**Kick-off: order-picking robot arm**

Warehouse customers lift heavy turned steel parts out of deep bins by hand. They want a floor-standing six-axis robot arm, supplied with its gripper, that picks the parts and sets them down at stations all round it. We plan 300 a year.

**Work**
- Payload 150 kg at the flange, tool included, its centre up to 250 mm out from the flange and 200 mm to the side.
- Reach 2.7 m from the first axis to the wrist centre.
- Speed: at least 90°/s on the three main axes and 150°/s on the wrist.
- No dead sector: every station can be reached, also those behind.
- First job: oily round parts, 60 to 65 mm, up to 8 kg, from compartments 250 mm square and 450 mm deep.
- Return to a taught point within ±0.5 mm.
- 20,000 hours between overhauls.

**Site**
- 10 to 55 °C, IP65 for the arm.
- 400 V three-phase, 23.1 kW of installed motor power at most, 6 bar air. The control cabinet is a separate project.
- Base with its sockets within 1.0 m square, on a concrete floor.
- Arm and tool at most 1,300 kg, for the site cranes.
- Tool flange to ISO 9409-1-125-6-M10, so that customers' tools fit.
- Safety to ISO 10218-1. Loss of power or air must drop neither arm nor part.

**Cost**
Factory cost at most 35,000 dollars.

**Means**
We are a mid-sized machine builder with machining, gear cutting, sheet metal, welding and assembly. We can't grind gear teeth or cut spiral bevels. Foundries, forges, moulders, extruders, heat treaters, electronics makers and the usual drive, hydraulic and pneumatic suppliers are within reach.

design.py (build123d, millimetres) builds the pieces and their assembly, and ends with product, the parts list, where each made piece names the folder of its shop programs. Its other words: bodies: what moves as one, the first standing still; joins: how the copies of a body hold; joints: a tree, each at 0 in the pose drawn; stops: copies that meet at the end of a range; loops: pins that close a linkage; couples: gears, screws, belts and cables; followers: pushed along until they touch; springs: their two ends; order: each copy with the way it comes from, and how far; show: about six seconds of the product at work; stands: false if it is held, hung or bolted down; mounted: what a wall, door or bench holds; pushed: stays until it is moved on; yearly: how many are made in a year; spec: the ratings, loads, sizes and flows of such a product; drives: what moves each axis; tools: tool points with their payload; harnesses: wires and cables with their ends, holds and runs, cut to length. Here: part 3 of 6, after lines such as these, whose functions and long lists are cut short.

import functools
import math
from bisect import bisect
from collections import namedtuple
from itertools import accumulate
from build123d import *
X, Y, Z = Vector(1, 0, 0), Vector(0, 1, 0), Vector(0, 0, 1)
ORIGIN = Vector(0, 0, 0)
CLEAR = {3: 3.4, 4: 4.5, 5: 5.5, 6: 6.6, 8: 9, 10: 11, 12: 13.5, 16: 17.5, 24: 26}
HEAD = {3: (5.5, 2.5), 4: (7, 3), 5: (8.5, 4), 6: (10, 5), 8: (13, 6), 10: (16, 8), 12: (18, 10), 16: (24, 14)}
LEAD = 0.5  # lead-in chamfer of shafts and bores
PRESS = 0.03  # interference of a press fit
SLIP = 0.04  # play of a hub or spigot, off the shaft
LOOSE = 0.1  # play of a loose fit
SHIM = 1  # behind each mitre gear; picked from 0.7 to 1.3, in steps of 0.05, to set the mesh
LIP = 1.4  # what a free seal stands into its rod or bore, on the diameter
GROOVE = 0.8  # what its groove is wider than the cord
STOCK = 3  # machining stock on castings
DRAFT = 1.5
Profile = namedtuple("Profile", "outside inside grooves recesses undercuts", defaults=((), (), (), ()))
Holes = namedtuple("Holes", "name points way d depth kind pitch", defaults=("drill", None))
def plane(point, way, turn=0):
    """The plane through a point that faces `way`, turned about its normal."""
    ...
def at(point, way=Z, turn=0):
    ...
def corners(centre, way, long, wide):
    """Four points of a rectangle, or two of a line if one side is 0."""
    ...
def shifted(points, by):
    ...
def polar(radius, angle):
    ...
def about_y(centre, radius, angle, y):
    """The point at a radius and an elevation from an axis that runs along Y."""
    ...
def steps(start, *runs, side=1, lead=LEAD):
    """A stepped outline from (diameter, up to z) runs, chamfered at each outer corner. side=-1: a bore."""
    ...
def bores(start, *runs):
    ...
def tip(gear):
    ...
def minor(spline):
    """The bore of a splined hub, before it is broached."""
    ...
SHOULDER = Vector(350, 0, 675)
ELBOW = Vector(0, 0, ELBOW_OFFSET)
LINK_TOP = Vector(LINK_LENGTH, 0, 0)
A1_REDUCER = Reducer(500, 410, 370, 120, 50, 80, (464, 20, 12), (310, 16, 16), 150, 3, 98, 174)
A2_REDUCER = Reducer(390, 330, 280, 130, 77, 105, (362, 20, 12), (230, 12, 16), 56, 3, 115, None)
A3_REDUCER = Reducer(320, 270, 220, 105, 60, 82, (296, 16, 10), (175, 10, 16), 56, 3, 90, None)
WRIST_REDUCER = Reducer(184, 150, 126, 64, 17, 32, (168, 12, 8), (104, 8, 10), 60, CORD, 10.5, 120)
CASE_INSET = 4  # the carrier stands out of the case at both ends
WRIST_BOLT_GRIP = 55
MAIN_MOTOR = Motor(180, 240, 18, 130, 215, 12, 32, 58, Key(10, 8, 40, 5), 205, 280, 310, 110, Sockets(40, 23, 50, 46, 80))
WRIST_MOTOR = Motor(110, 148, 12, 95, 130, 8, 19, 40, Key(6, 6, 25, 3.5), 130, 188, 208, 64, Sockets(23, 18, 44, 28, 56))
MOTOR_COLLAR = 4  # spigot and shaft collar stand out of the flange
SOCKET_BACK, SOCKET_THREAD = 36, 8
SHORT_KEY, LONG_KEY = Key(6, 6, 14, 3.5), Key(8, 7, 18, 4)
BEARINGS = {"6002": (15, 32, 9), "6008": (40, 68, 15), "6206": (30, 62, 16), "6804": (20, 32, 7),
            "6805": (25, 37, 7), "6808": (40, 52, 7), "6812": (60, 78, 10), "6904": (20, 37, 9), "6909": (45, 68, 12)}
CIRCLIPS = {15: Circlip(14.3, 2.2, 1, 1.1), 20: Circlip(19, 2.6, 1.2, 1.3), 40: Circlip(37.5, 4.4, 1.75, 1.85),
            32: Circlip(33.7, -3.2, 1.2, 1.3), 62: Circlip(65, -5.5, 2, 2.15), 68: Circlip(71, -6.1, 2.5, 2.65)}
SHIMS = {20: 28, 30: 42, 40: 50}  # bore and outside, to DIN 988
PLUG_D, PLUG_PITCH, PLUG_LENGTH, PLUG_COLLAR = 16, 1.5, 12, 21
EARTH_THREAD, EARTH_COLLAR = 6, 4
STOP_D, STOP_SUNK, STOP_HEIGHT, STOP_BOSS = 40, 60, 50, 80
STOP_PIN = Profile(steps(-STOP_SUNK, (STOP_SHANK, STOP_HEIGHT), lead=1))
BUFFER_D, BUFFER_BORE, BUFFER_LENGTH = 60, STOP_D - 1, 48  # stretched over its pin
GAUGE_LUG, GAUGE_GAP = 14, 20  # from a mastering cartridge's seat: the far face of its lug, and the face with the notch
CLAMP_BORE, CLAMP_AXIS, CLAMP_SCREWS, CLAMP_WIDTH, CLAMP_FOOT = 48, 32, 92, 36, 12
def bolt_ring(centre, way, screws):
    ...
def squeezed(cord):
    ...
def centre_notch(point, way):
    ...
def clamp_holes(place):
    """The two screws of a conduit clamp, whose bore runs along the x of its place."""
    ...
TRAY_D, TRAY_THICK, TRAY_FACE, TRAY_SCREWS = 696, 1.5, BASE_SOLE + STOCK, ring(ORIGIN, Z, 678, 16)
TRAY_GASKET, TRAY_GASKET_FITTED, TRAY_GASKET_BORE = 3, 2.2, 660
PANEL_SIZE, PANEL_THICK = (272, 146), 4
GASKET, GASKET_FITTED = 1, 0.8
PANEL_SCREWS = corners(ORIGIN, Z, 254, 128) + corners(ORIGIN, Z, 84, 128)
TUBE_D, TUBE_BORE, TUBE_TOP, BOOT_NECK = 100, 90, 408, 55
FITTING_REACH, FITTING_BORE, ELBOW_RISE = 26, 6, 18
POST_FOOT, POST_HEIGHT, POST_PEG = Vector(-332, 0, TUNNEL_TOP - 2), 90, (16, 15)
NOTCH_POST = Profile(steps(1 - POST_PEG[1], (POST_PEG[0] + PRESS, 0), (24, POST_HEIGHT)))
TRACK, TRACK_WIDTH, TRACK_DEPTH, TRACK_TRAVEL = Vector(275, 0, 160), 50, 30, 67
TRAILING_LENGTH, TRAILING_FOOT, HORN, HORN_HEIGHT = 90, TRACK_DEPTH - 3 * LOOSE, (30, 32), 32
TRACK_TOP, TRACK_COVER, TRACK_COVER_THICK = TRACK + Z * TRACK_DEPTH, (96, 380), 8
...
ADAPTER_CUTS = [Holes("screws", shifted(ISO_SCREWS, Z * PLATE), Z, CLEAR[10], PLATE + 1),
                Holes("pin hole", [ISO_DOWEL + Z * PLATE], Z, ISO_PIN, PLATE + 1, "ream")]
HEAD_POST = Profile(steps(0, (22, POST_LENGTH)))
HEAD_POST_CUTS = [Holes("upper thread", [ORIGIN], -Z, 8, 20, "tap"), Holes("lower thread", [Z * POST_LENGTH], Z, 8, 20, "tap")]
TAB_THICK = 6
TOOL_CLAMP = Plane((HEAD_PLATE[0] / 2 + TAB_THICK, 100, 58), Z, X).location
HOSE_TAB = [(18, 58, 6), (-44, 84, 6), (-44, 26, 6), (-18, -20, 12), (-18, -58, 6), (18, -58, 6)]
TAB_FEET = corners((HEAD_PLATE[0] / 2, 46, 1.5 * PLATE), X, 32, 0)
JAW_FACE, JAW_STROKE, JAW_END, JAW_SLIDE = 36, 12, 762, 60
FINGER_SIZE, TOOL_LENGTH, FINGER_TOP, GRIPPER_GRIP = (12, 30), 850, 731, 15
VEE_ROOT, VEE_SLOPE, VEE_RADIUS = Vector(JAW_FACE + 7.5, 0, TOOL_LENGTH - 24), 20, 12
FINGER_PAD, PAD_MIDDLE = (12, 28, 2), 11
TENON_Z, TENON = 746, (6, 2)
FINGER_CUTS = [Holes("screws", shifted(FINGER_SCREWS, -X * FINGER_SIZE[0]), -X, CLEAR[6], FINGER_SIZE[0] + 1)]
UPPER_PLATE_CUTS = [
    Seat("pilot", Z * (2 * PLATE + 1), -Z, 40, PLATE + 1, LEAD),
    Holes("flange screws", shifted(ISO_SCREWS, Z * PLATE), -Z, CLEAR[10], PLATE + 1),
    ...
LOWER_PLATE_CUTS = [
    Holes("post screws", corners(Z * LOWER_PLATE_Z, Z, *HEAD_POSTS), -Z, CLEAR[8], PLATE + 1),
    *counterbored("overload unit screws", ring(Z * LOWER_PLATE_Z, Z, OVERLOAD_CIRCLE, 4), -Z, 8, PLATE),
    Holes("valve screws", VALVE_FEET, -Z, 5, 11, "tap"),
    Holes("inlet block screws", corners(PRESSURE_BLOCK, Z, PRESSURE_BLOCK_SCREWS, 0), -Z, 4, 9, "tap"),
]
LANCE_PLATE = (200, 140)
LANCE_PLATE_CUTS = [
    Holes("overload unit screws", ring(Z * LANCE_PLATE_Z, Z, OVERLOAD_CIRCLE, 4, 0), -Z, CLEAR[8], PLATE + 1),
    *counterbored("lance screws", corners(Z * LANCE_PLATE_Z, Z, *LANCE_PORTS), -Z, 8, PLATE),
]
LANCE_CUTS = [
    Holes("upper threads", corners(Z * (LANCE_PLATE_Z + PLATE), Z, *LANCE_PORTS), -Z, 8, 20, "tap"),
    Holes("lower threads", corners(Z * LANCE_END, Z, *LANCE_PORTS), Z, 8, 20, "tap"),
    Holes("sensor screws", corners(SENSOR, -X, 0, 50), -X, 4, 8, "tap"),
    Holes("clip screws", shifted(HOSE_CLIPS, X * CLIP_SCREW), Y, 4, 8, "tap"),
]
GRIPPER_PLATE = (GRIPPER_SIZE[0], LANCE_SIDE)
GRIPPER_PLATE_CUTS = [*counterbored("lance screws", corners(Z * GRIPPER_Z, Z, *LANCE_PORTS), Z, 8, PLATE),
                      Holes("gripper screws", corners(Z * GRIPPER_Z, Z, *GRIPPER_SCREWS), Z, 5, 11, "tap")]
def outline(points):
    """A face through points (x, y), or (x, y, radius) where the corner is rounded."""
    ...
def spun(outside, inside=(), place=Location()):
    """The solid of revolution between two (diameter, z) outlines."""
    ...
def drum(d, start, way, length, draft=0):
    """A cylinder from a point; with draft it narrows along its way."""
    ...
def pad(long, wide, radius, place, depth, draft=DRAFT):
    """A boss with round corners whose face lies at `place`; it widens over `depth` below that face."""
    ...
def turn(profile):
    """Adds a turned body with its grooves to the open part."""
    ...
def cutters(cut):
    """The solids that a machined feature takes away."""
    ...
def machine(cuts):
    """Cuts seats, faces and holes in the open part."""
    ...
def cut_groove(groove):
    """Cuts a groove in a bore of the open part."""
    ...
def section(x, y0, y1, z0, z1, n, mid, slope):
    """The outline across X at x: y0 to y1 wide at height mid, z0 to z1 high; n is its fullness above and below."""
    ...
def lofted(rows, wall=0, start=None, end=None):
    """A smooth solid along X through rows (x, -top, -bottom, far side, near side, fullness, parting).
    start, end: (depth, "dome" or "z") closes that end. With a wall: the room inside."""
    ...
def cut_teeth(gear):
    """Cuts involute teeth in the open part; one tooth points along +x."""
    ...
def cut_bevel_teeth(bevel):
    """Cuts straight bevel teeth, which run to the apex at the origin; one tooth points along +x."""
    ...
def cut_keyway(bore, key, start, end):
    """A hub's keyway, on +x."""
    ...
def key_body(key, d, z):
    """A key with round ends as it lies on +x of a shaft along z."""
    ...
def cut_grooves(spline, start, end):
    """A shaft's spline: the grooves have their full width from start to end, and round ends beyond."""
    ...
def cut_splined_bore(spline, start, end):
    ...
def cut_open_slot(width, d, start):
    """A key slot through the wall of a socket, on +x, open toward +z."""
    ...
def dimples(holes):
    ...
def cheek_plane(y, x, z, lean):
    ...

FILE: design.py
def cheek_loft(rows, ruled=False):
    return Solid.make_loft([Wire([Edge.make_ellipse(long, wide, cheek_plane(y, x, z, lean))]) for y, x, z, long, wide, lean in rows], ruled)


def neck_loft(wall=0):
    return Solid.make_loft([Wire([Edge.make_ellipse(long - wall, wide - wall, Plane((x, y, z), -X, Z))]) for z, x, y, long, wide in NECK])


def bay(grow=0):
    """The open space over the deck, behind and beside the neck."""
    size = 700
    return pad(size + 2 * grow, size + 2 * grow, 60 + grow, at((BAY_FRONT - size / 2, BAY_SIDE - size / 2, DECK - 2 - grow), -Z), 600, 0)


def web(points, y, thick, window=None):
    """A cast web that stands along the column, with rounded edges."""
    with BuildPart() as plate:
        with BuildSketch(Plane.XZ.offset(-y)):
            add(outline([(*point, 30) for point in points]))
            if window:
                add(outline([(*point, 18) for point in window]), mode=Mode.SUBTRACT)
        extrude(amount=thick / 2, both=True)
        fillet(plate.edges().filter_by(Axis.Y, reverse=True), 12)
    return plate.part


@functools.cache
def column_body():
    with BuildPart() as body:
        add(neck_loft())
        add(cheek_loft(CHEEK))
        add(bay(), mode=Mode.SUBTRACT)
        add(drum(2 * HUB_SWEEP, SHOULDER - Y * STOCK, -Y, 300), mode=Mode.SUBTRACT)
        add(spun(COLUMN_FOOT))
        add(pad(MAIN_MOTOR.square, MAIN_MOTOR.square, 16, at(A1_MOTOR + Z * STOCK), DECK - RING_FOOT + 2 * STOCK, 0))
        add(drum(132, Z * (DECK + STOCK), -Z, 30))
        add(web(TRUSS, TRUSS_Y, TRUSS_THICK, TRUSS_WINDOW))
        add(web(STRUT, STRUT_Y, STRUT_THICK))
        add(spun([(100, PIVOT_FACE - STOCK), (86, BEAM_END, 8), (54, BEAM_END)], place=at(BALANCER_PIVOT, Y)))
        add(drum(52, (BALANCER_PIVOT.X + 2, STRUT_Y, 668), Y, TRUSS_Y - STRUT_Y))
        add(pad(CLAMP_WIDTH, 116, 10, REAR_CLAMP * Pos(0, 0, STOCK), 30))
        add(pad(44, 16, 5, at(BRANCH_CLIP + Y * (BRANCH_CLIP_SCREW / 2), -X), 30))
        add([drum(32, point + Z * STOCK, -Z, 20) for point in CONVERTER_FEET])
        add(pad(64, 32, 10, at((RISER_FEET[0] + RISER_FEET[1]) / 2 + Z * STOCK), 20))
        add(pad(90, 40, 10, at((OUTRIGGER_FEET[0] + OUTRIGGER_FEET[1]) / 2 - Y * STOCK, -Y), 20))
        outward = (A2_BUFFER - SHOULDER).normalized()
        add(pad(110, STOP_BOSS, 36, Plane(A2_BUFFER - outward * 15 - Y * STOCK, outward, -Y).location, STOP_SUNK + 15, 0))
        add(pad(100, STOP_BOSS, 38, at(A1_STOP + Vector(10, 0, -STOCK), -Z), STOP_SUNK + 15, 0))
        add(pad(60, 30, 14, at(A1_GAUGE + X * 15), GAUGE_LUG + STOCK, 0))
        outward = Vector(A2_GAUGE.X - SHOULDER.X, 0, A2_GAUGE.Z - SHOULDER.Z).normalized()
        add(pad(74, 52, 4, Plane(A2_GAUGE - outward * 17 + Y * GAUGE_GUARD, outward, Y).location, GAUGE_LUG + GAUGE_GUARD, 0))
        add(drum(26, A2_GAUGE, Y, GAUGE_GUARD + 1), mode=Mode.SUBTRACT)
        add([drum(40, point, -Z, 24) for point in LIFTING_POINTS])
        add(pad(40, 26, 5, cheek_plane(*CHEEK[-1][:3], CHEEK[-1][5]).location * at((*RIM_PAD[:2], 3), Z, RIM_PAD[2] + 90), 8, 0))
    return body.part


@functools.cache
def column_room():
    with BuildPart() as room:
        add(neck_loft(COLUMN_WALL))
        add(drum(2 * (HUB_SWEEP + COLUMN_WALL), SHOULDER + Y * COLUMN_WALL, -Y, 300), mode=Mode.SUBTRACT)
        add(drum(420, SHOULDER + Y * 62, -Y, 100), mode=Mode.SUBTRACT)
        add(drum(700, Z * (DECK - COLUMN_WALL), -Z, 100), mode=Mode.SUBTRACT)
        add(cheek_loft(CHEEK_ROOM))
        add(bay(COLUMN_WALL), mode=Mode.SUBTRACT)
        add(cheek_loft(WINDOW, ruled=True))
        add(drum(MAIN_MOTOR.corner, A2_MOTOR + Y * STOCK, -Y, 30), mode=Mode.SUBTRACT)
        add(Solid.make_cylinder(PORT_D / 2, 150, Plane(CABLE_PORT - PORT_WAY * 47, z_dir=PORT_WAY)))
    return room.part


def column_pockets():
    """The ring's screw pockets, the bores of the rear beam and the oil rooms behind the two reducers, as cast."""
    web_from = PIVOT_PIN.Y + PIN_LENGTH - STOCK
    return [*cutters(RING_POCKETS), *dimples(RING_TOOLING), *dimples(CHEEK_TOOLING),
            spun([(136, RING_FOOT + 50, 24), (136, DECK - 22, 8), (76, DECK - 22), (76, DECK + 2 * STOCK)], place=at(X * A1_MOTOR.X)),
            drum(PIN_D - 2 * STOCK, BALANCER_PIVOT + Y * web_from, -Y, 80),
            spun([(58, web_from + 36, 10), (58, BEAM_END + 10)], place=at(BALANCER_PIVOT, Y)),
            spun([(A1_REDUCER.body - 2 * STOCK, RING_FOOT - 10), (A1_REDUCER.body - 2 * STOCK, OIL_CEILING, 24)]),
            drum(TUBE_D + 8, Z * RING_SEAT, Z, DECK + 2 * STOCK - RING_SEAT),
            spun([(A2_REDUCER.body - 2 * STOCK, -10), (A2_REDUCER.body - 2 * STOCK, 42, 8), (72, 42), (72, 72), (124, 72), (124, 80)],
                 place=at(SHOULDER, Y))]


def make_column():
    with BuildPart() as column:
        add(column_body())
        add(column_room(), mode=Mode.SUBTRACT)
        add(column_pockets(), mode=Mode.SUBTRACT)
        machine(COLUMN_TOOLING + COLUMN_CUTS)
    return column.part


def link_loft(wall=0):
    rows = [(x, -half, half, far, LINK_FACE, (7, 5), LINK_PARTING) for x, half, far in LINK_SECTIONS]
    return lofted(rows, wall, (LINK_SECTIONS[0][1], "z"), (LINK_SECTIONS[-1][1], "z"))


def lever_slot(grow=0):
    """The fork in the back of the link arm in which the balancer's rod swings."""
    points = [(-175 - grow, 144 - grow), (50 + grow, 144 - grow, 30 + grow), (130 + grow, 180 - grow), (130 + grow, 260), (-175 - grow, 260)]
    return Solid.extrude(Plane.XZ.offset(-BALANCER_Y - EYE_WIDTH / 2 - 4 - grow) * outline(points), -Y * (EYE_WIDTH + 8 + 2 * grow))


@functools.cache
def link_body():
    with BuildPart() as body:
        add(link_loft())
        add(spun(HUB_SKIRT, place=at(ORIGIN, Y, 180)))
        add(drum(252, LINK_TOP + Y * -190, Y, 190 + LINK_FACE + STOCK, DRAFT))
        for opening in (SHOULDER_OPENING, ELBOW_OPENING):
            add(drum(opening.boss + 2, opening.centre + Y * 40, -Y, 40 + STOCK, DRAFT))
        add(spun([(84, LEVER_PIN.Y - STOCK, 6), (90, LINK_PARTING), (82, -128, 20)], place=at(LEVER, Y)))
        add([pad(CLAMP_WIDTH, 116, 10, place * Pos(0, 0, STOCK), 24, 5) for place in LINK_CLAMPS])
        add([pad(70, LUG_WIDTH, 8, at(about_y(ORIGIN, LUG_REACH - 35, angle, LUG_FACE), Y, -angle), LUG_THICK, 0) for angle in STOP_LUGS])
        add(pad(80, 26, 12, at(A3_GAUGE, -Y, A3_GAUGE_ANGLE) * Pos(-27, 0, 0), GAUGE_LUG, 0))
        add(spun(HUB_POCKET, place=at(ORIGIN, Y)), mode=Mode.SUBTRACT)
    return body.part


@functools.cache
def link_room():
    with BuildPart() as room:
        add(link_loft(LINK_WALL))
        add(lever_slot(LINK_WALL), mode=Mode.SUBTRACT)
        add(drum(84, LEVER + Y * -340, Y, 220), mode=Mode.SUBTRACT)
        add(drum(300, LINK_TOP + Y * (A3_OUTPUT_Y - HUB_PLATE - STOCK), Y, 60), mode=Mode.SUBTRACT)
        add(drum(SHOULDER_OPENING.hole, A2_OUTPUT - Y * (HUB_PLATE + STOCK), -Y, 190))
        add([drum(d, centre - Y * HUB_WEB, -Y, HUB_PLATE, -5) for centre, d in HUB_FACES])
        add(drum(ELBOW_OPENING.hole, ELBOW_OPENING.centre + Y * 70, -Y, 80))
    return room.part


def link_pockets():
    bore = drum(PIN_D - 2 * STOCK, LEVER_PIN + Y * (PIN_LENGTH - STOCK), -Y, PIN_LENGTH + 34)
    return [lever_slot(), bore, *[dimple for holes in LINK_TOOLING for dimple in dimples(holes)]]


def make_link_arm():
    with BuildPart() as link:
        add(link_body())
        add(link_room(), mode=Mode.SUBTRACT)
        add(link_pockets(), mode=Mode.SUBTRACT)
        machine(LINK_TOOLING + LINK_CUTS)
    return link.part


def forearm_loft(wall=0):
    return lofted([(x, -top, -bottom, far, near, (n, n), 0) for x, bottom, top, far, near, n in ARM_SECTIONS], wall)


def motor_pocket(grow=0):
    """The recess for the A3 motor, open to the top."""
    floor = A3_MOTOR + Z * 60 - Y * (2 + grow)
    return pad(MOTOR_POCKET + 14 + 2 * grow, MOTOR_POCKET + 134 + 2 * grow, 40 + grow, at(floor, -Y), 90, 8)

@functools.cache
def forearm_body():
    with BuildPart() as body:
        add(forearm_loft())
        add(spun([(A3_BARREL - 4, A3_FACE.Y - STOCK), (A3_BARREL, 0), (A3_BARREL - 2, 12, 8), (200, 30)], place=at(ELBOW, Y, 90)))
        add(drum(STOP_BOSS + 4, (A3_BUFFER.X, 0, A3_BUFFER.Z), -Y, STOCK - A3_BUFFER.Y, DRAFT))
        add(drum(STOP_BOSS + 4, (A3_BUFFER.X, 0, A3_BUFFER.Z), Y, 30, 45))
        add(drum(STOP_D - 2 * STOCK, A3_BUFFER - Y * 2 * STOCK, Y, STOP_SUNK + STOCK, 2), mode=Mode.SUBTRACT)
        add(drum(16, A3_NOTCH, Y, 16, -5))
        add([spun([(66, -90), (60, STOCK)], place=at(point)) for point in CARRIER_POSTS])
        add(spun([(66, -24), (60, STOCK)], place=at(STRUT_PAD)))
        add(motor_pocket(), mode=Mode.SUBTRACT)
        add(drum(245, ELBOW, Y, A3_MOTOR.Y + STOCK, DRAFT))
        add(drum(322, A3_FACE - Y * STOCK, -Y, 90, -2), mode=Mode.SUBTRACT)
        add(drum(A3_REDUCER.body - 3 * STOCK, ELBOW + Y * (A3_FLOOR - STOCK), -Y, 30, -2), mode=Mode.SUBTRACT)
    return body.part


@functools.cache
def forearm_room():
    with BuildPart() as room:
        add(forearm_loft(ARM_WALL))
        add(drum(600, X * (ARM_REAR + REAR_WALL + 6), -X, 60), mode=Mode.SUBTRACT)
        add(spun([(260, ARM_FRONT - 70), (260, ARM_FRONT + 10)], [(214, ARM_FRONT - 70), (184, ARM_FRONT - 36), (184, ARM_FRONT + 10)],
                 at(ORIGIN, X)), mode=Mode.SUBTRACT)
        add(drum(A3_BARREL + 16, ELBOW + Y * A3_WALL, -Y, 150), mode=Mode.SUBTRACT)
        add(spun([(A3_BARREL - 28, A3_WALL), (A3_BARREL - 28, 0, 8), (200, 16)], place=at(ELBOW, Y, 90)))
        add(drum(STOP_BOSS - 4, (A3_BUFFER.X, -64, A3_BUFFER.Z), -Y, 100), mode=Mode.SUBTRACT)
        add(motor_pocket(22), mode=Mode.SUBTRACT)
        add(drum(60, STRUT_PAD, -Z, 30), mode=Mode.SUBTRACT)
        add(drum(90, X * ARM_REAR, X, 35, 5), mode=Mode.SUBTRACT)
        add(spun([(STEADY_HUB, STEADY - 14, 3), (STEADY_HUB, STEADY - 4, 3), (230, STEADY - 4), (230, BULKHEAD_FRONT),
                  (STEADY_HUB, BULKHEAD_FRONT, 3), (STEADY_HUB, BULKHEAD_FACE + STOCK)], place=at(ORIGIN, X, 30)), mode=Mode.SUBTRACT)
        add([drum(d, X * x, X, 60) for d, x in ((CORE_NECK, ARM_REAR - 10), (STEADY_CORE, STEADY - 30))])
    return room.part


def make_forearm():
    with BuildPart() as forearm:
        add(forearm_body())
        add([forearm_room(), *dimples(REAR_TOOLING)], mode=Mode.SUBTRACT)
        machine([POST_HOLES, BULKHEAD_TOOLING, *FOREARM_CUTS, *TAPER_PORT_HOLES])
        cut_groove(STEADY_GROOVE)
    return forearm.part


def case_loft(inset, start, end):
    """The gear case's outline, which goes on from the forearm's and narrows toward the motors."""
    _, bottom, top, far, near, n = ARM_SECTIONS[0]
    wires = [plane(ORIGIN, Y) * section(x, -top + less, -bottom - less, far + less, near - less, (n, n), 0, math.tan(math.radians(DRAFT)))
             for x, less in ((start, inset - 2), (end, inset))]
    return Solid.make_loft(wires, ruled=True)


def gear_case_body():
    return case_loft(0, ARM_REAR + STOCK, CASE_FACE - STOCK)


def gear_case_room():
    floor, mouth = CASE_FACE + CASE_LID, ARM_REAR + STOCK + 1
    with BuildPart() as room:
        add(case_loft(CASE_WALL, mouth, floor))
        for point in CASE_SCREWS + CASE_DOWELS:
            outward = Vector(0, point.Y ** 3, point.Z ** 3).normalized()
            add(pad(60, 26, 12, Plane(Vector(mouth + 1, point.Y, point.Z) + outward * 17, outward, X).location, CASE_DEPTH), mode=Mode.SUBTRACT)
        add(drum(54, X * (floor - 1), X, STOCK + 1, 5), mode=Mode.SUBTRACT)
    return room.part


def make_gear_case():
    with BuildPart() as case:
        add(gear_case_body())
        add(gear_case_room(), mode=Mode.SUBTRACT)
        machine(GEAR_CASE_CUTS)
    return case.part


def teardrop(y, inset, flare=0):
    """The outline of the wrist's cheek, round the pitch axis and the cross shaft."""
    angle = 90 + math.degrees(math.asin((CHEEK_RADIUS - flare - NOSE_RADIUS) / -APEX.X))
    big = [about_y(ORIGIN, CHEEK_RADIUS - flare - inset, a, y) for a in (-angle, 0, angle)]
    small = [about_y(APEX, NOSE_RADIUS - inset, a, y) for a in (angle, 180, -angle)]
    return Wire([Edge.make_three_point_arc(*big), Edge.make_line(big[2], small[0]),
                 Edge.make_three_point_arc(*small), Edge.make_line(small[2], big[0])])


@functools.cache
def wrist_body_body():
    with BuildPart() as body:
        add(Solid.make_loft([teardrop(CHEEK_INNER, 1.6, 6), teardrop(CHEEK_FACE + STOCK, 0)], ruled=True))
        fillet(body.edges().group_by(Axis.Y)[0], 8)
        add(spun([(100, NOSE_PLUG.Y, 38), (2 * NOSE_RADIUS - 4, 70)], place=at(APEX, Y, 180)))
        add(spun([(136, NECK_FACE - 3 - STOCK), (136, -228, 30), (112, -200, 30), (84, -180)], place=at(ORIGIN, X)))
        for side in (-1, 1):  # scoops for the swing housing at the ends of its range
            add(spun([(150, 113), (207, 139), (207, 200)], place=Rot(0, side * 127, 0) * at(ORIGIN, X, 180)), mode=Mode.SUBTRACT)
        add([drum(A5_PAD[0] + 4, point + way * STOCK, -way, 30) for point, way in A5_BUFFERS])
        inward = A5_GAUGE_WAY.cross(Z)
        add(pad(46, 24, 11, Plane(A5_GAUGE + inward * 14, inward, A5_GAUGE_WAY).location, 10, 0))
    return body.part


def wrist_body_room():
    seat = A5_OUTPUT.Y + WRIST_REDUCER.flange_from + STOCK
    with BuildPart() as room:
        add(spun([(142, CHEEK_INNER - 2), (144, seat), (177, seat), (180, CHEEK_FACE + 5)], place=at(ORIGIN, Y)))
        add(spun([(54, -30, 20), (58, CHEEK_FACE + 5)], place=at(APEX, Y)))
        add(spun([(50, 0), (60, APEX.X - NECK_FACE + 8)], place=at(APEX, -X)))
    return room.part


def make_wrist_body():
    with BuildPart() as body:
        add(wrist_body_body())
        add(wrist_body_room(), mode=Mode.SUBTRACT)
        machine(WRIST_BODY_CUTS)
        add([drum(groove.d, groove.centre, groove.way, groove.height) for groove in WRIST_BODY_GROOVES], mode=Mode.SUBTRACT)
    return body.part


def wrist_cover_body():
    with BuildPart() as body:
        add(Solid.make_loft([teardrop(COVER_FACE - STOCK, 0), teardrop(COVER_TOP, 3)], ruled=True))
        fillet(body.edges().group_by(Axis.Y)[-1], 28)
        add(spun(COVER_CROWN, place=at(ORIGIN, Y)))
    return body.part


def wrist_cover_room():
    with BuildPart() as room:
        add(Solid.make_loft([teardrop(CHEEK_FACE - 5, COVER_RIM), teardrop(COVER_CEILING, COVER_RIM + 1.4)], ruled=True))
        fillet(room.edges().group_by(Axis.Y)[-1], 10)
    return room.part


def make_wrist_cover():
    with BuildPart() as cover:
        add(wrist_cover_body())
        add(wrist_cover_room(), mode=Mode.SUBTRACT)
        machine(WRIST_COVER_CUTS)
    return cover.part


def make_wrist_gasket():
    face = plane(ORIGIN, Y)
    with BuildPart() as gasket:
        with BuildSketch():
            for inset, mode in ((0.5, Mode.ADD), (COVER_RIM, Mode.SUBTRACT)):
                add(Face(face.to_local_coords(teardrop(0, inset))), mode=mode)
            with Locations([(p.X, -p.Z) for p in WRIST_COVER_SCREWS]):
                Circle(CLEAR[5] / 2, mode=Mode.SUBTRACT)
        extrude(amount=GASKET, dir=Z)
    return gasket.part


def swing_loft(wall=0):
    rows = [(x, -half, half, far, SWING_FACE - 3, (4, 2.3), 0) for x, half, far in SWING_SECTIONS]
    return lofted(rows, wall, (-SWING_SECTIONS[0][0], "dome"))


@functools.cache
def swing_body():
    with BuildPart() as body:
        add(swing_loft())
        add(spun(SWING_BARREL, place=at(ORIGIN, X)))
        add(drum(168, ORIGIN, Y, SWING_FACE + STOCK, 3))
        add(drum(100, Y * -60, -Y, STOCK - SWING_BACK - 60, 10))
        add(drum(24, X * (A5_NOTCH.X + 5), -Y, 56, DRAFT).split(plane(A5_NOTCH, A5_GAUGE_WAY), Keep.BOTTOM))
    return body.part


@functools.cache
def swing_room():
    with BuildPart() as room:
        add(swing_loft(SWING_WALL))
        add(drum(300, X * 108, X, 60), mode=Mode.SUBTRACT)
        add(drum(300, Y * 14, Y, 60), mode=Mode.SUBTRACT)
        add(drum(82, X * (OUTPUT_BEARING_Z - 6), X, 74), mode=Mode.SUBTRACT)
        add(drum(58, Y * (PITCH_BEARING_Z - STOCK), -Y, 20))
        add(drum(62, Y * -50, -Y, 50))
        add(spun([(49, 10), (49, A6_INPUT + 1), (144, A6_INPUT + 1), (144, A6_FLANGE_SEAT.X + STOCK),
                  (180, A6_FLANGE_SEAT.X + STOCK), (180, SWING_FRONT + 8)], place=at(ORIGIN, X)))
    return room.part


def make_swing_housing():
    with BuildPart() as housing:
        add(swing_body())
        add(swing_room(), mode=Mode.SUBTRACT)
        machine(SWING_CUTS)
        cut_groove(OUTPUT_GROOVE)
    return housing.part


# ---------------------------------------------------------------- turned pieces and gears


def turned(profile, cuts=()):
    with BuildPart() as piece:
        turn(profile)
        if cuts:
            machine(cuts)
    return piece.part


def keyed_gear(profile, gear, bore, key, *cuts):
    with BuildPart() as piece:
        turn(profile)
        cut_teeth(gear)
        cut_keyway(bore, key, profile.outside[0][1], profile.outside[-1][1])
        if cuts:
            machine(cuts)
    return piece.part


def make_cable_tube():
    return turned(CABLE_TUBE)


def make_a1_pinion():
    return keyed_gear(A1_PINION, A1_PINION_TEETH, MAIN_MOTOR.shaft, MAIN_MOTOR.key, A1_SET_SCREW)


def make_notch_post():
    with BuildPart() as post:
        turn(NOTCH_POST)
        machine([centre_notch(Z * POST_HEIGHT, Z)])
    return post.part


def make_stop_pin():
    return turned(STOP_PIN)


def make_elbow_shaft():
    with BuildPart() as shaft:
        turn(ELBOW_SHAFT)
        cut_grooves(INPUT_SPLINE, *ELBOW_GROOVES)
        cut_open_slot(MAIN_MOTOR.key.width, ELBOW_HUB, ELBOW_SLOT)
        machine([ELBOW_SET_SCREW])
    return shaft.part


def make_motor_pinion(axis):
    return keyed_gear(REAR_PINION[axis], REAR_PINION_TEETH[axis], WRIST_MOTOR.shaft, WRIST_MOTOR.key, REAR_SET_SCREW)


def make_rear_wheel(axis):
    profile = REAR_WHEEL[axis]
    with BuildPart() as wheel:
        turn(profile)
        cut_splined_bore(SHAFTS[axis].spline, profile.outside[0][1], profile.outside[-1][1])
        cut_teeth(REAR_WHEEL_TEETH[axis])
    return wheel.part


def make_drive_shaft(axis):
    size = SHAFTS[axis]
    with BuildPart() as shaft:
        turn(shaft_profile(axis))
        cut_grooves(size.spline, size.front, size.front_grooves)
        cut_grooves(size.spline, size.rear_grooves, size.rear)
    return shaft.part


def make_input_sleeve():
    with BuildPart() as sleeve:
        turn(INPUT_SLEEVE)
        cut_splined_bore(SHAFTS["A5"].spline, SLEEVE_TOE, INPUT_SLEEVE.outside[-1][1])
        cut_bevel_teeth(OUTER_BEVEL)
    return sleeve.part


def make_input_bevel():
    with BuildPart() as bevel:
        turn(INPUT_BEVEL)
        cut_splined_bore(SHAFTS["A6"].spline, BEVEL_SPLINE, BEVEL_TAIL)
        cut_bevel_teeth(INNER_BEVEL)
    return bevel.part


def keyed_bevel(profile, bevel, key, d, z, *cuts):
    with BuildPart() as shaft:
        turn(profile)
        cut_bevel_teeth(bevel)
        add(key_body(key, d, z), mode=Mode.SUBTRACT)
        if cuts:
            machine(cuts)
    return shaft.part


def make_cross_sleeve():
    return keyed_bevel(CROSS_SLEEVE, OUTER_BEVEL, LONG_KEY, 40, SLEEVE_KEY_Z)


def make_cross_shaft():
    return keyed_bevel(CROSS_SHAFT, INNER_BEVEL, SHORT_KEY, 20, SHAFT_KEY_Z, DRAW_THREAD)


def make_pitch_shaft():
    return keyed_bevel(PITCH_SHAFT, PITCH_BEVEL, SHORT_KEY, 20, SHAFT_KEY_Z, DRAW_THREAD)


def make_output_bevel():
    with BuildPart() as bevel:
        turn(OUTPUT_BEVEL)
        cut_grooves(INPUT_SPLINE, *OUTPUT_GROOVES)
        cut_bevel_teeth(PITCH_BEVEL)
    return bevel.part


def make_cheek_pinion(axis):
    return keyed_gear(CHEEK_PINION[axis], CHEEK_PINION_TEETH[axis], round(CHEEK_BORE[axis]), CHEEK_KEY[axis])


def make_a5_cheek_wheel():
    with BuildPart() as wheel:
        turn(CHEEK_WHEEL["A5"])
        cut_grooves(WHEEL_SPLINE, *WHEEL_GROOVES)
        cut_teeth(CHEEK_WHEEL_TEETH["A5"])
    return wheel.part


def make_a6_cheek_wheel():
    return keyed_gear(CHEEK_WHEEL["A6"], CHEEK_WHEEL_TEETH["A6"], round(CHEEK_BORE["A6"]), CHEEK_KEY["A6"])


def make_idler():
    with BuildPart() as idler:
        turn(IDLER)
        cut_teeth(IDLER_TEETH)
    return idler.part


def make_idler_pin():
    return turned(IDLER_PIN)


def make_idler_spacer():
    return turned(IDLER_SPACER)


def make_bevel_spacer():
    return turned(BEVEL_SPACER)


def make_bearing_spacer():
    return turned(BEARING_SPACER)


def make_wrist_root():
    return turned(WRIST_ROOT, WRIST_ROOT_CUTS + A4_PORT_HOLES)


def make_seal_plate():
    return turned(SEAL_PLATE)


def make_tool_flange():
    return turned(TOOL_FLANGE, [*TOOL_FLANGE_CUTS, A6_NOTCH])


# ---------------------------------------------------------------- counterbalance


def make_barrel():
    return turned(BARREL, BARREL_CUTS)


def make_barrel_cap():
    return turned(BARREL_CAP, BARREL_CAP_CUTS + VENT_HOLES)


def make_piston_rod():
    flats, start, end = ROD_FLATS
    with BuildPart() as rod:
        turn(PISTON_ROD)
        with Locations(corners(Z * (start + end) / 2, Z, flats + ROD_D, 0)):
            Box(ROD_D, ROD_D, end - start, mode=Mode.SUBTRACT)
    return rod.part


def make_piston():
    return turned(PISTON, [PISTON_THREAD, PISTON_HOLES])


def make_balancer_pin():
    return turned(BALANCER_PIN)


def make_pivot_spacer():
    return turned(PIVOT_SPACER)


def head_outline():
    wide, top, half = -GAUGE_PORT.X, BLEED_PORT.Y, BARREL_D / 2
    return outline([(-half, -half, half - 2), (half, -half, half - 2), (half, 30, 20), (wide, 56, 8), (wide, top, 8),
                    (-wide, top, 8), (-wide, 56, 8), (-half, 30, 20)])


def make_cylinder_head():
    with BuildPart() as head:
        with BuildSketch(Plane.XY.offset(BARREL_TO)):
            add(head_outline())
        extrude(amount=HEAD_THICK)
        add(drum(BARREL_BORE - LOOSE, Z * BARREL_TO, -Z, HEAD_SPIGOT))
        chamfer(head.edges().group_by(Axis.Z)[0], 1)
        machine(HEAD_CUTS)
        cut_groove(SEAL_GROOVE)
    return head.part


def eye_outline():
    half = EYE_D / 2
    return outline([(-half, -half, half - 1), (half, -half, half - 1), (half, 30, 20), (EYE_SHANK / 2, EYE_REACH, 3),
                    (-EYE_SHANK / 2, EYE_REACH, 3), (-half, 15, 40)])


def make_balancer_eye():
    with BuildPart() as eye:
        with BuildSketch(Plane.YZ):
            add(eye_outline())
        extrude(amount=EYE_WIDTH / 2, both=True)
        machine(EYE_CUTS)
        cut_groove(EYE_GROOVE)
    return eye.part


# ---------------------------------------------------------------- sheet, boxes and board


def bent(strip):
    """A strip bent with an inside radius of 1.5 thicknesses."""
    with BuildPart() as piece:
        with BuildSketch(Plane.XZ):
            with BuildLine():
                FilletPolyline(*strip.path, radius=2 * strip.thick)
            trace(line_width=strip.thick)
        extrude(amount=strip.width / 2, both=True)
        for x, y, z, d in strip.holes:
            level = any(abs(a[1] - z) <= strip.thick and a[1] == b[1] for a, b in zip(strip.path, strip.path[1:]))
            way = Z if level else X
            add(drum(d, Vector(x, y, z) - way * 1.5 * strip.thick, way, 3 * strip.thick), mode=Mode.SUBTRACT)
    return piece.part


def make_riser_bracket():
    return bent(RISER)


def make_outrigger():
    return bent(OUTRIGGER)


def make_carrier_strut():
    return bent(CARRIER_STRUT)


def make_junction_hood():
    return bent(JUNCTION_HOOD)


def make_guide_hood():
    return bent(GUIDE_HOOD)

def carrier_holes():
    """The holes of the carrier plate, whose underside is its z = 0. Its own screws are sunk, as the hose slides over them."""
    clamps = [p for place in (ELBOW_CLAMP, *FOREARM_CLAMPS, DRESS_CLAMP, HOSE_GUIDE) for p in clamp_holes(place)]
    groups = ((8, [*clamps, *STRUT_HEAD, (HOSE_GUIDE * Pos(GUIDE_FOOT)).position]), (6, HOOD_POSTS), (5, JUNCTION_FEET))
    return [*[Holes("threads", [Vector(p.X, p.Y, CARRIER_THICK) for p in points], Z, d, CARRIER_THICK + 3, "tap") for d, points in groups],
            Holes("screws", shifted(CARRIER_SCREWS, -Z * CARRIER_UNDERSIDE), Z, CLEAR[8], CARRIER_THICK + 1, "sink")]


def carrier_blank():
    with BuildPart() as blank:
        with BuildSketch():
            add(outline([(*point, 10) for point in CARRIER]))
        extrude(amount=CARRIER_THICK)
    return blank.part


def make_carrier_plate():
    with BuildPart() as plate:
        add(carrier_blank())
        machine(carrier_holes())
    return plate.part


def link_cover(opening):
    with BuildPart() as cover:
        with BuildSketch():
            Circle(opening.boss / 2 - 1)
            with PolarLocations(opening.circle / 2, COVER_SCREWS, 180 / COVER_SCREWS):
                Circle(CLEAR[6] / 2, mode=Mode.SUBTRACT)
        extrude(amount=COVER_THICK)
    return cover.part


def make_shoulder_cover():
    return link_cover(SHOULDER_OPENING)


def make_elbow_cover():
    return link_cover(ELBOW_OPENING)


def flat_lid(size, radius, screws, thread, thick, rim=0, ears=()):
    """A lid with its screw holes; with a rim, its gasket."""
    with BuildPart() as lid:
        with BuildSketch():
            RectangleRounded(*size, radius)
            if rim:
                RectangleRounded(size[0] - 2 * rim, size[1] - 2 * rim, 26, mode=Mode.SUBTRACT)
            for point in ears:
                with Locations(point):
                    Circle(LID_BOSS / 2)
            with Locations(screws):
                Circle(CLEAR[thread] / 2, mode=Mode.SUBTRACT)
        extrude(amount=thick)
    return lid.part


def track_cover_blank():
    with BuildPart() as blank:
        with BuildSketch():
            RectangleRounded(*TRACK_COVER, 40)
            RectangleRounded(HORN[0] + 2, HORN[1] + 2 * TRACK_TRAVEL + 30, 3, mode=Mode.SUBTRACT)
        extrude(amount=TRACK_COVER_THICK)
    return blank.part


def make_track_cover():
    with BuildPart() as cover:
        add(track_cover_blank())
        machine([TRACK_COVER_HOLES])
    return cover.part


def trailing_stop_outlines():
    """Its foot, which runs in the track, and its horn."""
    return [outline([(x * wide / 2, y * long / 2, 3) for x, y in ((-1, -1), (1, -1), (1, 1), (-1, 1))])
            for wide, long in ((TRACK_WIDTH - 2 * LOOSE, TRAILING_LENGTH), HORN)]


def make_trailing_stop():
    foot, horn = trailing_stop_outlines()
    with BuildPart() as stop:
        extrude(foot, TRAILING_FOOT)
        extrude(horn, TRAILING_FOOT + HORN_HEIGHT)
    return stop.part


def tray_disc(thick, bore=0):
    with BuildPart() as disc:
        with BuildSketch():
            Circle(TRAY_D / 2)
            if bore:
                Circle(bore / 2, mode=Mode.SUBTRACT)
            with Locations(TRAY_SCREWS):
                Circle(CLEAR[4] / 2, mode=Mode.SUBTRACT)
        extrude(amount=thick)
    return disc.part


def make_harness_tray():
    return tray_disc(TRAY_THICK)


def make_tray_gasket():
    return tray_disc(TRAY_GASKET, TRAY_GASKET_BORE)


def make_connector_panel():
    with BuildPart() as panel:
        add(flat_lid(PANEL_SIZE, 6, PANEL_SCREWS, 6, PANEL_THICK))
        with BuildSketch():
            RectangleRounded(*MOTOR_SOCKET_CUTOUT, 3)
            with GridLocations(*MOTOR_SOCKET_SCREWS, 2, 2):
                Circle(CLEAR[4] / 2)
            with Locations([(p.X, p.Y) for p in BULKHEADS]):
                Circle(BULKHEAD_D / 2 + 0.15)
        extrude(amount=PANEL_THICK, mode=Mode.SUBTRACT)
    return panel.part


def make_panel_gasket():
    return flat_lid(PANEL_SIZE, 6, PANEL_SCREWS, 6, GASKET, 16)


def converter_box_body():
    return pad(BOX_SIZE[0] - 2, BOX_SIZE[1] - 2, BOX_CORNER, at(-Z * STOCK, -Z), BOX_HEIGHT + 2 * STOCK)


def converter_box_room():
    with BuildPart() as room:
        add(pad(*[size - 2 * BOX_WALL - 2 for size in BOX_SIZE], 27, at(Z * (BOX_FLOOR + 2), -Z), BOX_HEIGHT))
        fillet(room.edges().group_by(Axis.Z)[0], 3)
        add([drum(10, (p.X, p.Y, BOX_FLOOR), Z, p.Z + STOCK - BOX_FLOOR, 5) for p in BOARD_POINTS], mode=Mode.SUBTRACT)
        for point in SIDE_SCREWS:
            outward = (Y * point.Y if abs(point.Y) > 1 else point).normalized()
            add(pad(30, LID_BOSS, 6, Plane(point + outward * 8.5 + Z * (BOX_HEIGHT + 12), outward, Z).location, BOX_HEIGHT + 6, 0), mode=Mode.SUBTRACT)
    return room.part


def make_converter_box():
    with BuildPart() as box:
        add(converter_box_body())
        add(converter_box_room(), mode=Mode.SUBTRACT)
        machine(BOX_CUTS)
    return box.part


def make_converter_lid():
    return flat_lid(BOX_SIZE, BOX_CORNER, LID_SCREWS, 5, LID_THICK)


def make_converter_gasket():
    return flat_lid(BOX_SIZE, BOX_CORNER, LID_SCREWS, 5, GASKET, BOX_WALL, SIDE_SCREWS)


def make_converter_board():
    with BuildPart() as board:
        with BuildSketch():
            Rectangle(*BOARD_SIZE)
            with Locations([(p.X, p.Y - BOARD_CENTRE.Y) for p in BOARD_POINTS]):
                Circle(1.6, mode=Mode.SUBTRACT)
        extrude(amount=BOARD_THICK)
    return board.part


def make_hood_spacer():
    return turned(HOOD_SPACER)


# ---------------------------------------------------------------- tool


def tool_plate(size, z, cuts):
    with BuildPart() as plate:
        with BuildSketch(Plane.XY.offset(z)):
            RectangleRounded(*size, PLATE_CORNER)
        extrude(amount=PLATE)
        machine(cuts)
    return plate.part


def make_hose_tab():
    with BuildPart() as tab:
        with BuildSketch():
            add(outline(HOSE_TAB))
            feet = [(TOOL_CLAMP.inverse() * Pos(point)).position for point in TAB_FEET]
            with Locations([(p.X, p.Y) for p in feet + clamp_holes(Location())]):
                Circle(CLEAR[8] / 2, mode=Mode.SUBTRACT)
        extrude(amount=TAB_THICK)
    return tab.part


def make_tool_adapter():
    return turned(ADAPTER, ADAPTER_CUTS)


def make_upper_plate():
    return tool_plate(HEAD_PLATE, PLATE, UPPER_PLATE_CUTS)


def make_head_post():
    return turned(HEAD_POST, HEAD_POST_CUTS)


def make_lower_plate():
    return tool_plate(HEAD_PLATE, LOWER_PLATE_Z, LOWER_PLATE_CUTS)


def make_lance_plate():
    return tool_plate(LANCE_PLATE, LANCE_PLATE_Z, LANCE_PLATE_CUTS)


def make_gripper_plate():
    return tool_plate(GRIPPER_PLATE, LANCE_END, GRIPPER_PLATE_CUTS)


def make_lance():
    with BuildPart() as lance:
        with BuildSketch(Plane.XY.offset(LANCE_PLATE_Z + PLATE)):
            RectangleRounded(LANCE_SIDE, LANCE_SIDE, PLATE_CORNER)
            Circle(LANCE_BORE / 2, mode=Mode.SUBTRACT)
        extrude(amount=LANCE_END - LANCE_PLATE_Z - PLATE)
        machine(LANCE_CUTS)
    return lance.part


def finger_outline():
    """A finger from the side: the vee in its inner face, and its back drawn in to the tip."""
    back, half = JAW_FACE + FINGER_SIZE[0], (VEE_ROOT.X - JAW_FACE) / math.tan(math.radians(VEE_SLOPE))
    return outline([(JAW_FACE, FINGER_TOP, 0.5), (back, FINGER_TOP, 0.5), (back, TOOL_LENGTH - 16, 20), (back - 6, TOOL_LENGTH, 2),
                    (JAW_FACE, TOOL_LENGTH, 2), (JAW_FACE, VEE_ROOT.Z + half, 2), (VEE_ROOT.X, VEE_ROOT.Z, VEE_RADIUS), (JAW_FACE, VEE_ROOT.Z - half, 2)])


def make_finger():
    with BuildPart() as finger:
        with BuildSketch(Plane.XZ):
            add(finger_outline())
            with Locations((JAW_FACE, TENON_Z)):
                Rectangle(2 * TENON[1], TENON[0], mode=Mode.SUBTRACT)
        extrude(amount=FINGER_SIZE[1] / 2, both=True)
        machine(FINGER_CUTS)
    return finger.part


def make_finger_pad():
    with BuildPart() as finger_pad:
        with BuildSketch():
            RectangleRounded(*FINGER_PAD[:2], 2)
        extrude(amount=FINGER_PAD[2])
    return finger_pad.part


# ---------------------------------------------------------------- bought drives


def plain_holes(points, way, d, depth):
    add([drum(d, point, -way, depth) for point in points], mode=Mode.SUBTRACT)


def waist(d, length):
    """The outline where a unit's inner part runs in its outer one, held both ways."""
    return [(d, 0.6 * length), (d - 6, 0.6 * length + 3), (d - 6, 0.8 * length - 3), (d, 0.8 * length)]


def spigot(d):
    """A reducer's spigot, with the play that its size asks for."""
    return d - round(d / 2400, 2)


def make_reducer_case(size):
    last, thread = size.length - CASE_INSET, size.case_screws[2]
    with BuildPart() as case:
        add(spun(steps(CASE_INSET, (spigot(size.body), size.flange_from), (size.flange, size.flange_to), (spigot(size.body), last), lead=1),
                 [(size.carrier + LOOSE, CASE_INSET), *waist(size.carrier + LOOSE, size.length), (size.carrier + LOOSE, last)]))
        plain_holes(bolt_ring(Z * size.flange_to, Z, size.case_screws), Z, CLEAR[thread], size.flange_to - size.flange_from)
        floor, half = size.body - 2 * squeezed(size.cord), (size.cord + GROOVE) / 2
        add(spun(*[[(d, size.case_seal - half), (d, size.case_seal + half)] for d in (size.body + 1, floor)]), mode=Mode.SUBTRACT)
    return case.part


def make_reducer_carrier(size, through=False):
    d, screws = spigot(size.carrier), size.output_screws
    with BuildPart() as carrier:
        add(spun([(d - 1, 0), (d, LEAD), *waist(d, size.length), (d, size.length)],
                 [(size.hollow, 0), *waist(size.hollow, size.length), (size.hollow, size.length)]))
        if size.face_seal:
            walls = [size.face_seal + side * (size.cord + GROOVE) for side in (1, -1)]
            add(spun(*[[(wall, 0), (wall, squeezed(size.cord))] for wall in walls]), mode=Mode.SUBTRACT)
        else:
            add(drum(size.hollow + 2, ORIGIN, Z, CASE_INSET))
        if through:
            plain_holes(bolt_ring(ORIGIN, Z, screws), -Z, CLEAR[screws[2]], size.length)
            plain_holes(bolt_ring(Z * WRIST_BOLT_GRIP, Z, screws), -Z, HEAD[screws[2]][0] + 1, size.length)
        else:
            plain_holes(bolt_ring(ORIGIN, Z, screws), -Z, screws[2], 2 * screws[2])
    return carrier.part


def make_reducer_input(size, start, *runs, key=None, spline=None, floor=0):
    d, (bore, end) = size.hollow - LOOSE, runs[-1]
    with BuildPart() as hub:
        add(spun([(d, start), *waist(d, size.length), (d, end)], bores(start, *runs)))
        if key:
            cut_keyway(bore, key, start, end)
        if spline:
            cut_splined_bore(spline, start, end)
        if floor:
            add(drum(bore + 2, Z * start, Z, floor - start))
    return hub.part


def splined_input(size, start, spline, mouth=None, floor=0):
    """A reducer's input with a spline; `mouth` is the diameter and depth of the plain bore in front of it."""
    runs = [(minor(spline), size.length - mouth[1]), (mouth[0], size.length)] if mouth else [(minor(spline), size.length)]
    return make_reducer_input(size, start, *runs, spline=spline, floor=floor)


def make_centre_gear():
    with BuildPart() as gear:
        add(make_reducer_input(A1_REDUCER, 50, (TUBE_D + 10, CENTRE_GEAR.start)))
        turn(Profile(steps(CENTRE_GEAR.start, (tip(CENTRE_GEAR), CENTRE_GEAR.end)), bores(CENTRE_GEAR.start, (TUBE_D + 10, CENTRE_GEAR.end))))
        cut_teeth(CENTRE_GEAR)
    return gear.part


def motor_section(size, less=0):
    """A motor's body, relieved at the corners for its screws."""
    half, notch = size.square / 2 - less, size.circle / math.sqrt(8) - HEAD[size.screw][0] / 2 - 2
    quarter = [(half, notch - 8, 5), (notch, notch, 5), (notch - 8, half, 5)]
    return outline([(*tuple(Vector(x, y).rotate(Axis.Z, angle))[:2], r) for angle in range(0, 360, 90) for x, y, r in quarter])


def make_motor_stator(size):
    with BuildPart() as stator:
        with BuildSketch():
            Rectangle(size.square, size.square)
            Circle(size.corner / 2, mode=Mode.INTERSECT)
            with PolarLocations(size.circle / 2, 4, 45):
                Circle(CLEAR[size.screw] / 2, mode=Mode.SUBTRACT)
        extrude(amount=size.flange)
        with BuildSketch(Plane.XY.offset(size.flange)):
            add(motor_section(size, 2))
        extrude(amount=size.stator - size.flange)
        add(drum(size.spigot - SLIP, ORIGIN, -Z, MOTOR_COLLAR - 0.5))
        add(spun([(size.shaft + 8 + LOOSE, -MOTOR_COLLAR), (size.shaft + 8 + LOOSE, 30), (size.rotor + 2, 30), (size.rotor + 2, size.stator)]),
            mode=Mode.SUBTRACT)
    return stator.part


def socket_mouth(size, side):
    """side 1: the power socket, -1: the resolver socket. Both open toward the flange."""
    return Vector(size.square / 2 + size.sockets.rise, side * size.sockets.apart / 2, size.brake - SOCKET_BACK)


def make_motor_brake(size):
    with BuildPart() as brake:
        with BuildSketch(Plane.XY.offset(size.stator)):
            add(motor_section(size, 5))
        extrude(amount=size.brake - size.stator)
        for side, d in ((1, size.sockets.d), (-1, 21)):
            mouth = socket_mouth(size, side)
            add(spun([(d, 0), (d, SOCKET_BACK, 8)], place=at(mouth)))
            add(drum(min(d - 3, 22), mouth + Z * (SOCKET_BACK - 16), -X, size.sockets.rise + 8))
        add(drum(size.shaft + LOOSE, Z * size.stator, Z, size.brake), mode=Mode.SUBTRACT)
        add(drum(size.rotor + 2, Z * (size.stator + 19.5), Z, 9), mode=Mode.SUBTRACT)
    return brake.part


def make_motor_plug(size):
    """A coupling nut, the shell with the contacts and their strain relief, and the fitting that seals on the conduit."""
    thread, d, reach = size.sockets.d + LOOSE, size.sockets.plug, size.sockets.reach
    return turned(Profile(steps(-SOCKET_THREAD, (d, 14), (d - 4, reach - 16), (d - 6, reach - 12), (d - 3, reach)),
                          [(thread, -SOCKET_THREAD), (thread, 0), (0, 0), (0, reach)]))


def make_motor_resolver(size):
    d = round(size.square * 0.68)
    with BuildPart() as resolver:
        add(spun([(d, size.brake), (d - 6, size.resolver - 4, 8), (30, size.resolver - 4), (28, size.resolver)]))
        add(drum(size.shaft + 1, Z * size.brake, Z, 13), mode=Mode.SUBTRACT)
    return resolver.part


def make_motor_rotor(size):
    with BuildPart() as rotor:
        add(spun(steps(-size.shaft_length, (size.shaft, -MOTOR_COLLAR), (size.shaft + 8, 30.1), (size.rotor, size.stator - LOOSE),
                       (size.shaft, size.stator + 20), (size.rotor, size.stator + 28), (size.shaft, size.brake + 12))))
        add(key_body(size.key, size.shaft, 5 + size.key.length / 2 - size.shaft_length))
    return rotor.part


# ---------------------------------------------------------------- standard parts


@functools.cache
def make_screw(d, length):
    with BuildPart() as screw:
        add(spun(steps(-length, (d, 0), (HEAD[d][0], d), lead=0.4)))
        with BuildSketch(Plane.XY.offset(d)):
            RegularPolygon(HEAD[d][1] / 2, 6, major_radius=False)
        extrude(amount=-0.55 * d, mode=Mode.SUBTRACT)
    return screw.part


def cut_socket(flats, depth):
    """A hexagon socket in a face at z = 0."""
    add(Solid.extrude(outline([polar(flats / math.sqrt(3), angle) for angle in range(0, 360, 60)]), -Z * depth), mode=Mode.SUBTRACT)


def make_sunk_screw(d, length):
    with BuildPart() as screw:
        add(spun([(d - 1, -length), (d, LEAD - length), (d, -0.62 * d), (2.24 * d, 0)]))
        cut_socket(5, d / 2)
    return screw.part


@functools.cache
def make_grub(d, length):
    with BuildPart() as grub:
        add(spun(steps(-length, (d, 0))))
        cut_socket(d / 2, length / 2)
    return grub.part


def make_earth_stud():
    """A stud with a collar, and the nut that clamps a ring terminal on it."""
    with BuildPart() as stud:
        add(spun(steps(-8, (EARTH_THREAD, 12))))
        add([Pos(0, 0, z) * make_nut(EARTH_THREAD - 1, 10, height) for z, height in ((0, EARTH_COLLAR), (EARTH_COLLAR + 1.5, 5))])
    return stud.part


def make_nut(d, flats, height):
    with BuildPart() as nut:
        with BuildSketch():
            RegularPolygon(flats / 2, 6, major_radius=False)
            Circle(d / 2, mode=Mode.SUBTRACT)
        extrude(amount=height)
    return nut.part


def make_ring(bore, d, width):
    return turned(Profile(steps(0, (d, width), lead=0.3), steps(0, (bore, width), side=-1, lead=0.3)))


def make_dowel(d, length):
    return turned(Profile(steps(0, (d, length), lead=1)))


def make_diamond_pin(d, length, shank=10):
    """A dowel with a press shank, whose head is relieved along x, toward its round partner."""
    with BuildPart() as pin:
        turn(Profile(steps(0, (d + PRESS, shank), (d, length), lead=1)))
        with BuildSketch(Plane.XY.offset(shank)):
            Circle(d)
            add(outline([(d / 3, 0), (0, 0.8 * d), (-d / 3, 0), (0, -0.8 * d)]), mode=Mode.SUBTRACT)
        extrude(amount=length, mode=Mode.SUBTRACT)
    return pin.part


@functools.cache
def make_bearing_ring(number, outer):
    bore, d, width = BEARINGS[number]
    land = bore + 0.32 * (d - bore) + (LOOSE if outer else 0)
    race = [(land, 0.3 * width), (land + 0.16 * (d - bore), 0.5 * width), (land, 0.7 * width)]
    if not outer:
        return turned(Profile([(land, 0), *race, (land, width)], steps(0, (bore, width), side=-1, lead=0.3)))
    face = bore + 0.7 * (d - bore)  # balls and cage lie back from the ring's faces
    cage = [(face, 0), (face, 0.4), (land, 0.4)]
    return turned(Profile(steps(0, (d, width), lead=0.3), [*cage, *race, *[(x, width - z) for x, z in cage[::-1]]]))


def make_circlip(size):
    clip = CIRCLIPS[size]
    with BuildPart() as circlip:
        with BuildSketch():
            edges = sorted([(clip.groove / 2, 0), (clip.groove / 2 + 0.8 * clip.width, 0.2 * clip.width)], reverse=True)
            for (radius, offset), mode in zip(edges, (Mode.ADD, Mode.SUBTRACT)):
                with Locations((0, offset)):
                    Circle(radius, mode=mode)
            Rectangle(size / 6, size, align=(Align.CENTER, Align.MAX), mode=Mode.SUBTRACT)
        extrude(amount=clip.thick)
    return circlip.part


def make_key(key):
    with BuildPart() as piece:
        add(key_body(key, 0, 0))
    return piece.part


def make_lip_seal(shaft, d, width, tight=0):
    """`tight`: the oversize of a rubber jacket."""
    slim, back = min(1, (d - shaft) / 10), min(2, width / 3)
    inside = [(shaft + 3 * slim, 0), (shaft - LIP * slim, 0.7 * width), (shaft + 4 * slim, width),
              (shaft + 5 * slim, back), (d - 4 * slim, back), (d - 4 * slim, width)]
    return turned(Profile([(d - 1, 0), (d + tight, 1), (d + tight, width)], inside))


def make_washer(bore, d, thick):
    return turned(Profile([(d, 0), (d, thick)], [(bore, 0), (bore, thick)]))


def make_shim(bore, thick=SHIM):
    return turned(Profile([(SHIMS[bore], -thick), (SHIMS[bore], 0)], [(bore + LOOSE, -thick), (bore + LOOSE, 0)]))


def make_guide_ring():
    with BuildPart() as band:
        add(make_ring(*GUIDE_RING))
        with Locations((BARREL_BORE / 2, 0)):
            Box(10, 2, 3 * GUIDE_RING[2], mode=Mode.SUBTRACT)
    return band.part


def make_lock_nut():
    d, height = LOCK_NUT
    with BuildPart() as nut:
        turn(Profile(steps(0, (d, height), lead=1), [(EYE_THREAD, 0), (EYE_THREAD, height)]))
        with PolarLocations(d / 2, 4):
            Box(4, 5, 3 * height, mode=Mode.SUBTRACT)
    return nut.part


def make_eye_bearing(outer):
    width = EYE_RACE if outer else BALL_WIDTH
    with BuildPart() as bearing_ring:
        add(Pos(0, 0, -width / 2) * make_ring(PIN_D, EYE_BORE, width))
        Sphere((EYE_BALL + SLIP * outer) / 2, mode=Mode.SUBTRACT if outer else Mode.INTERSECT)
    return bearing_ring.part


def make_drain_fitting(elbow):
    """A push-in fitting, straight or with its mouth toward +x."""
    with BuildPart() as fitting:
        add(spun(steps(-PLUG_LENGTH, (PLUG_D, 0), (20, FITTING_REACH + 4 * elbow))))
        add(make_nut(PLUG_D, 21, 6))
        if elbow:
            add(drum(18, Z * ELBOW_RISE, X, FITTING_REACH))
            add(drum(FITTING_BORE - 0.5, Z * ELBOW_RISE, X, FITTING_REACH), mode=Mode.SUBTRACT)
        add(drum(FITTING_BORE, Z * -PLUG_LENGTH, Z, PLUG_LENGTH + FITTING_REACH), mode=Mode.SUBTRACT)
    return fitting.part


@functools.cache
def make_o_ring(circle, cord):
    with BuildPart() as seal:
        Torus(circle / 2, cord / 2)
    return seal.part


def make_screw_plug(d, length, collar):
    with BuildPart() as plug:
        add(spun(steps(-length, (d, 0), (collar, 3))))
        with BuildSketch(Plane.XY.offset(3)):
            RegularPolygon(d / 4, 6, major_radius=False)
        extrude(amount=-6, mode=Mode.SUBTRACT)
    return plug.part


def make_end_cap():
    return turned(Profile(steps(0, (END_CAP[0], END_CAP[1])), [(0, 2), (END_CAP[0] - 5, 2), (END_CAP[0] - 5, END_CAP[1])]))


def make_thread_cap():
    (d, height), bore = THREAD_CAP, A1_REDUCER.case_screws[2] - LOOSE
    return turned(Profile([(d, 0), (d, height, 2)], [(bore, 0), (bore, height - 2), (0, height - 2), (0, height)]))


def make_core_plug():
    return turned(Profile(steps(-10, (40, 0), (46, 3), lead=1)))


def make_tube_boot():
    """Its skirt is pushed into the cable tube, and its neck is stretched round the conduit."""
    skirt = TUBE_BORE + 4 * LOOSE
    return turned(Profile([(skirt - 3, -16), (skirt, -13), (skirt, 0), (TUBE_D + 2, 0), (TUBE_D + 2, 4), (BOOT_NECK + 6, 22), (BOOT_NECK + 6, 34)],
                          [(skirt - 10, -16), (skirt - 10, 6), (BOOT_NECK, 20), (BOOT_NECK, 34)]))


def make_port_grommet():
    plug = PORT_D + 4 * LOOSE
    return turned(Profile([(plug - 4, -20), (plug, -16), (plug, 10), (PORT_D + 10, 10), (PORT_D + 10, 14)], steps(-20, (PORT_CONDUIT, 14), side=-1, lead=3)))


def make_stop_buffer():
    return turned(Profile(steps(0, (BUFFER_D, BUFFER_LENGTH), lead=2), bores(0, (BUFFER_BORE, BUFFER_LENGTH))))


def make_track_buffer():
    return turned(Profile(steps(0, (TRACK_WIDTH - LOOSE, TRACK_DEPTH - 5), lead=1)))
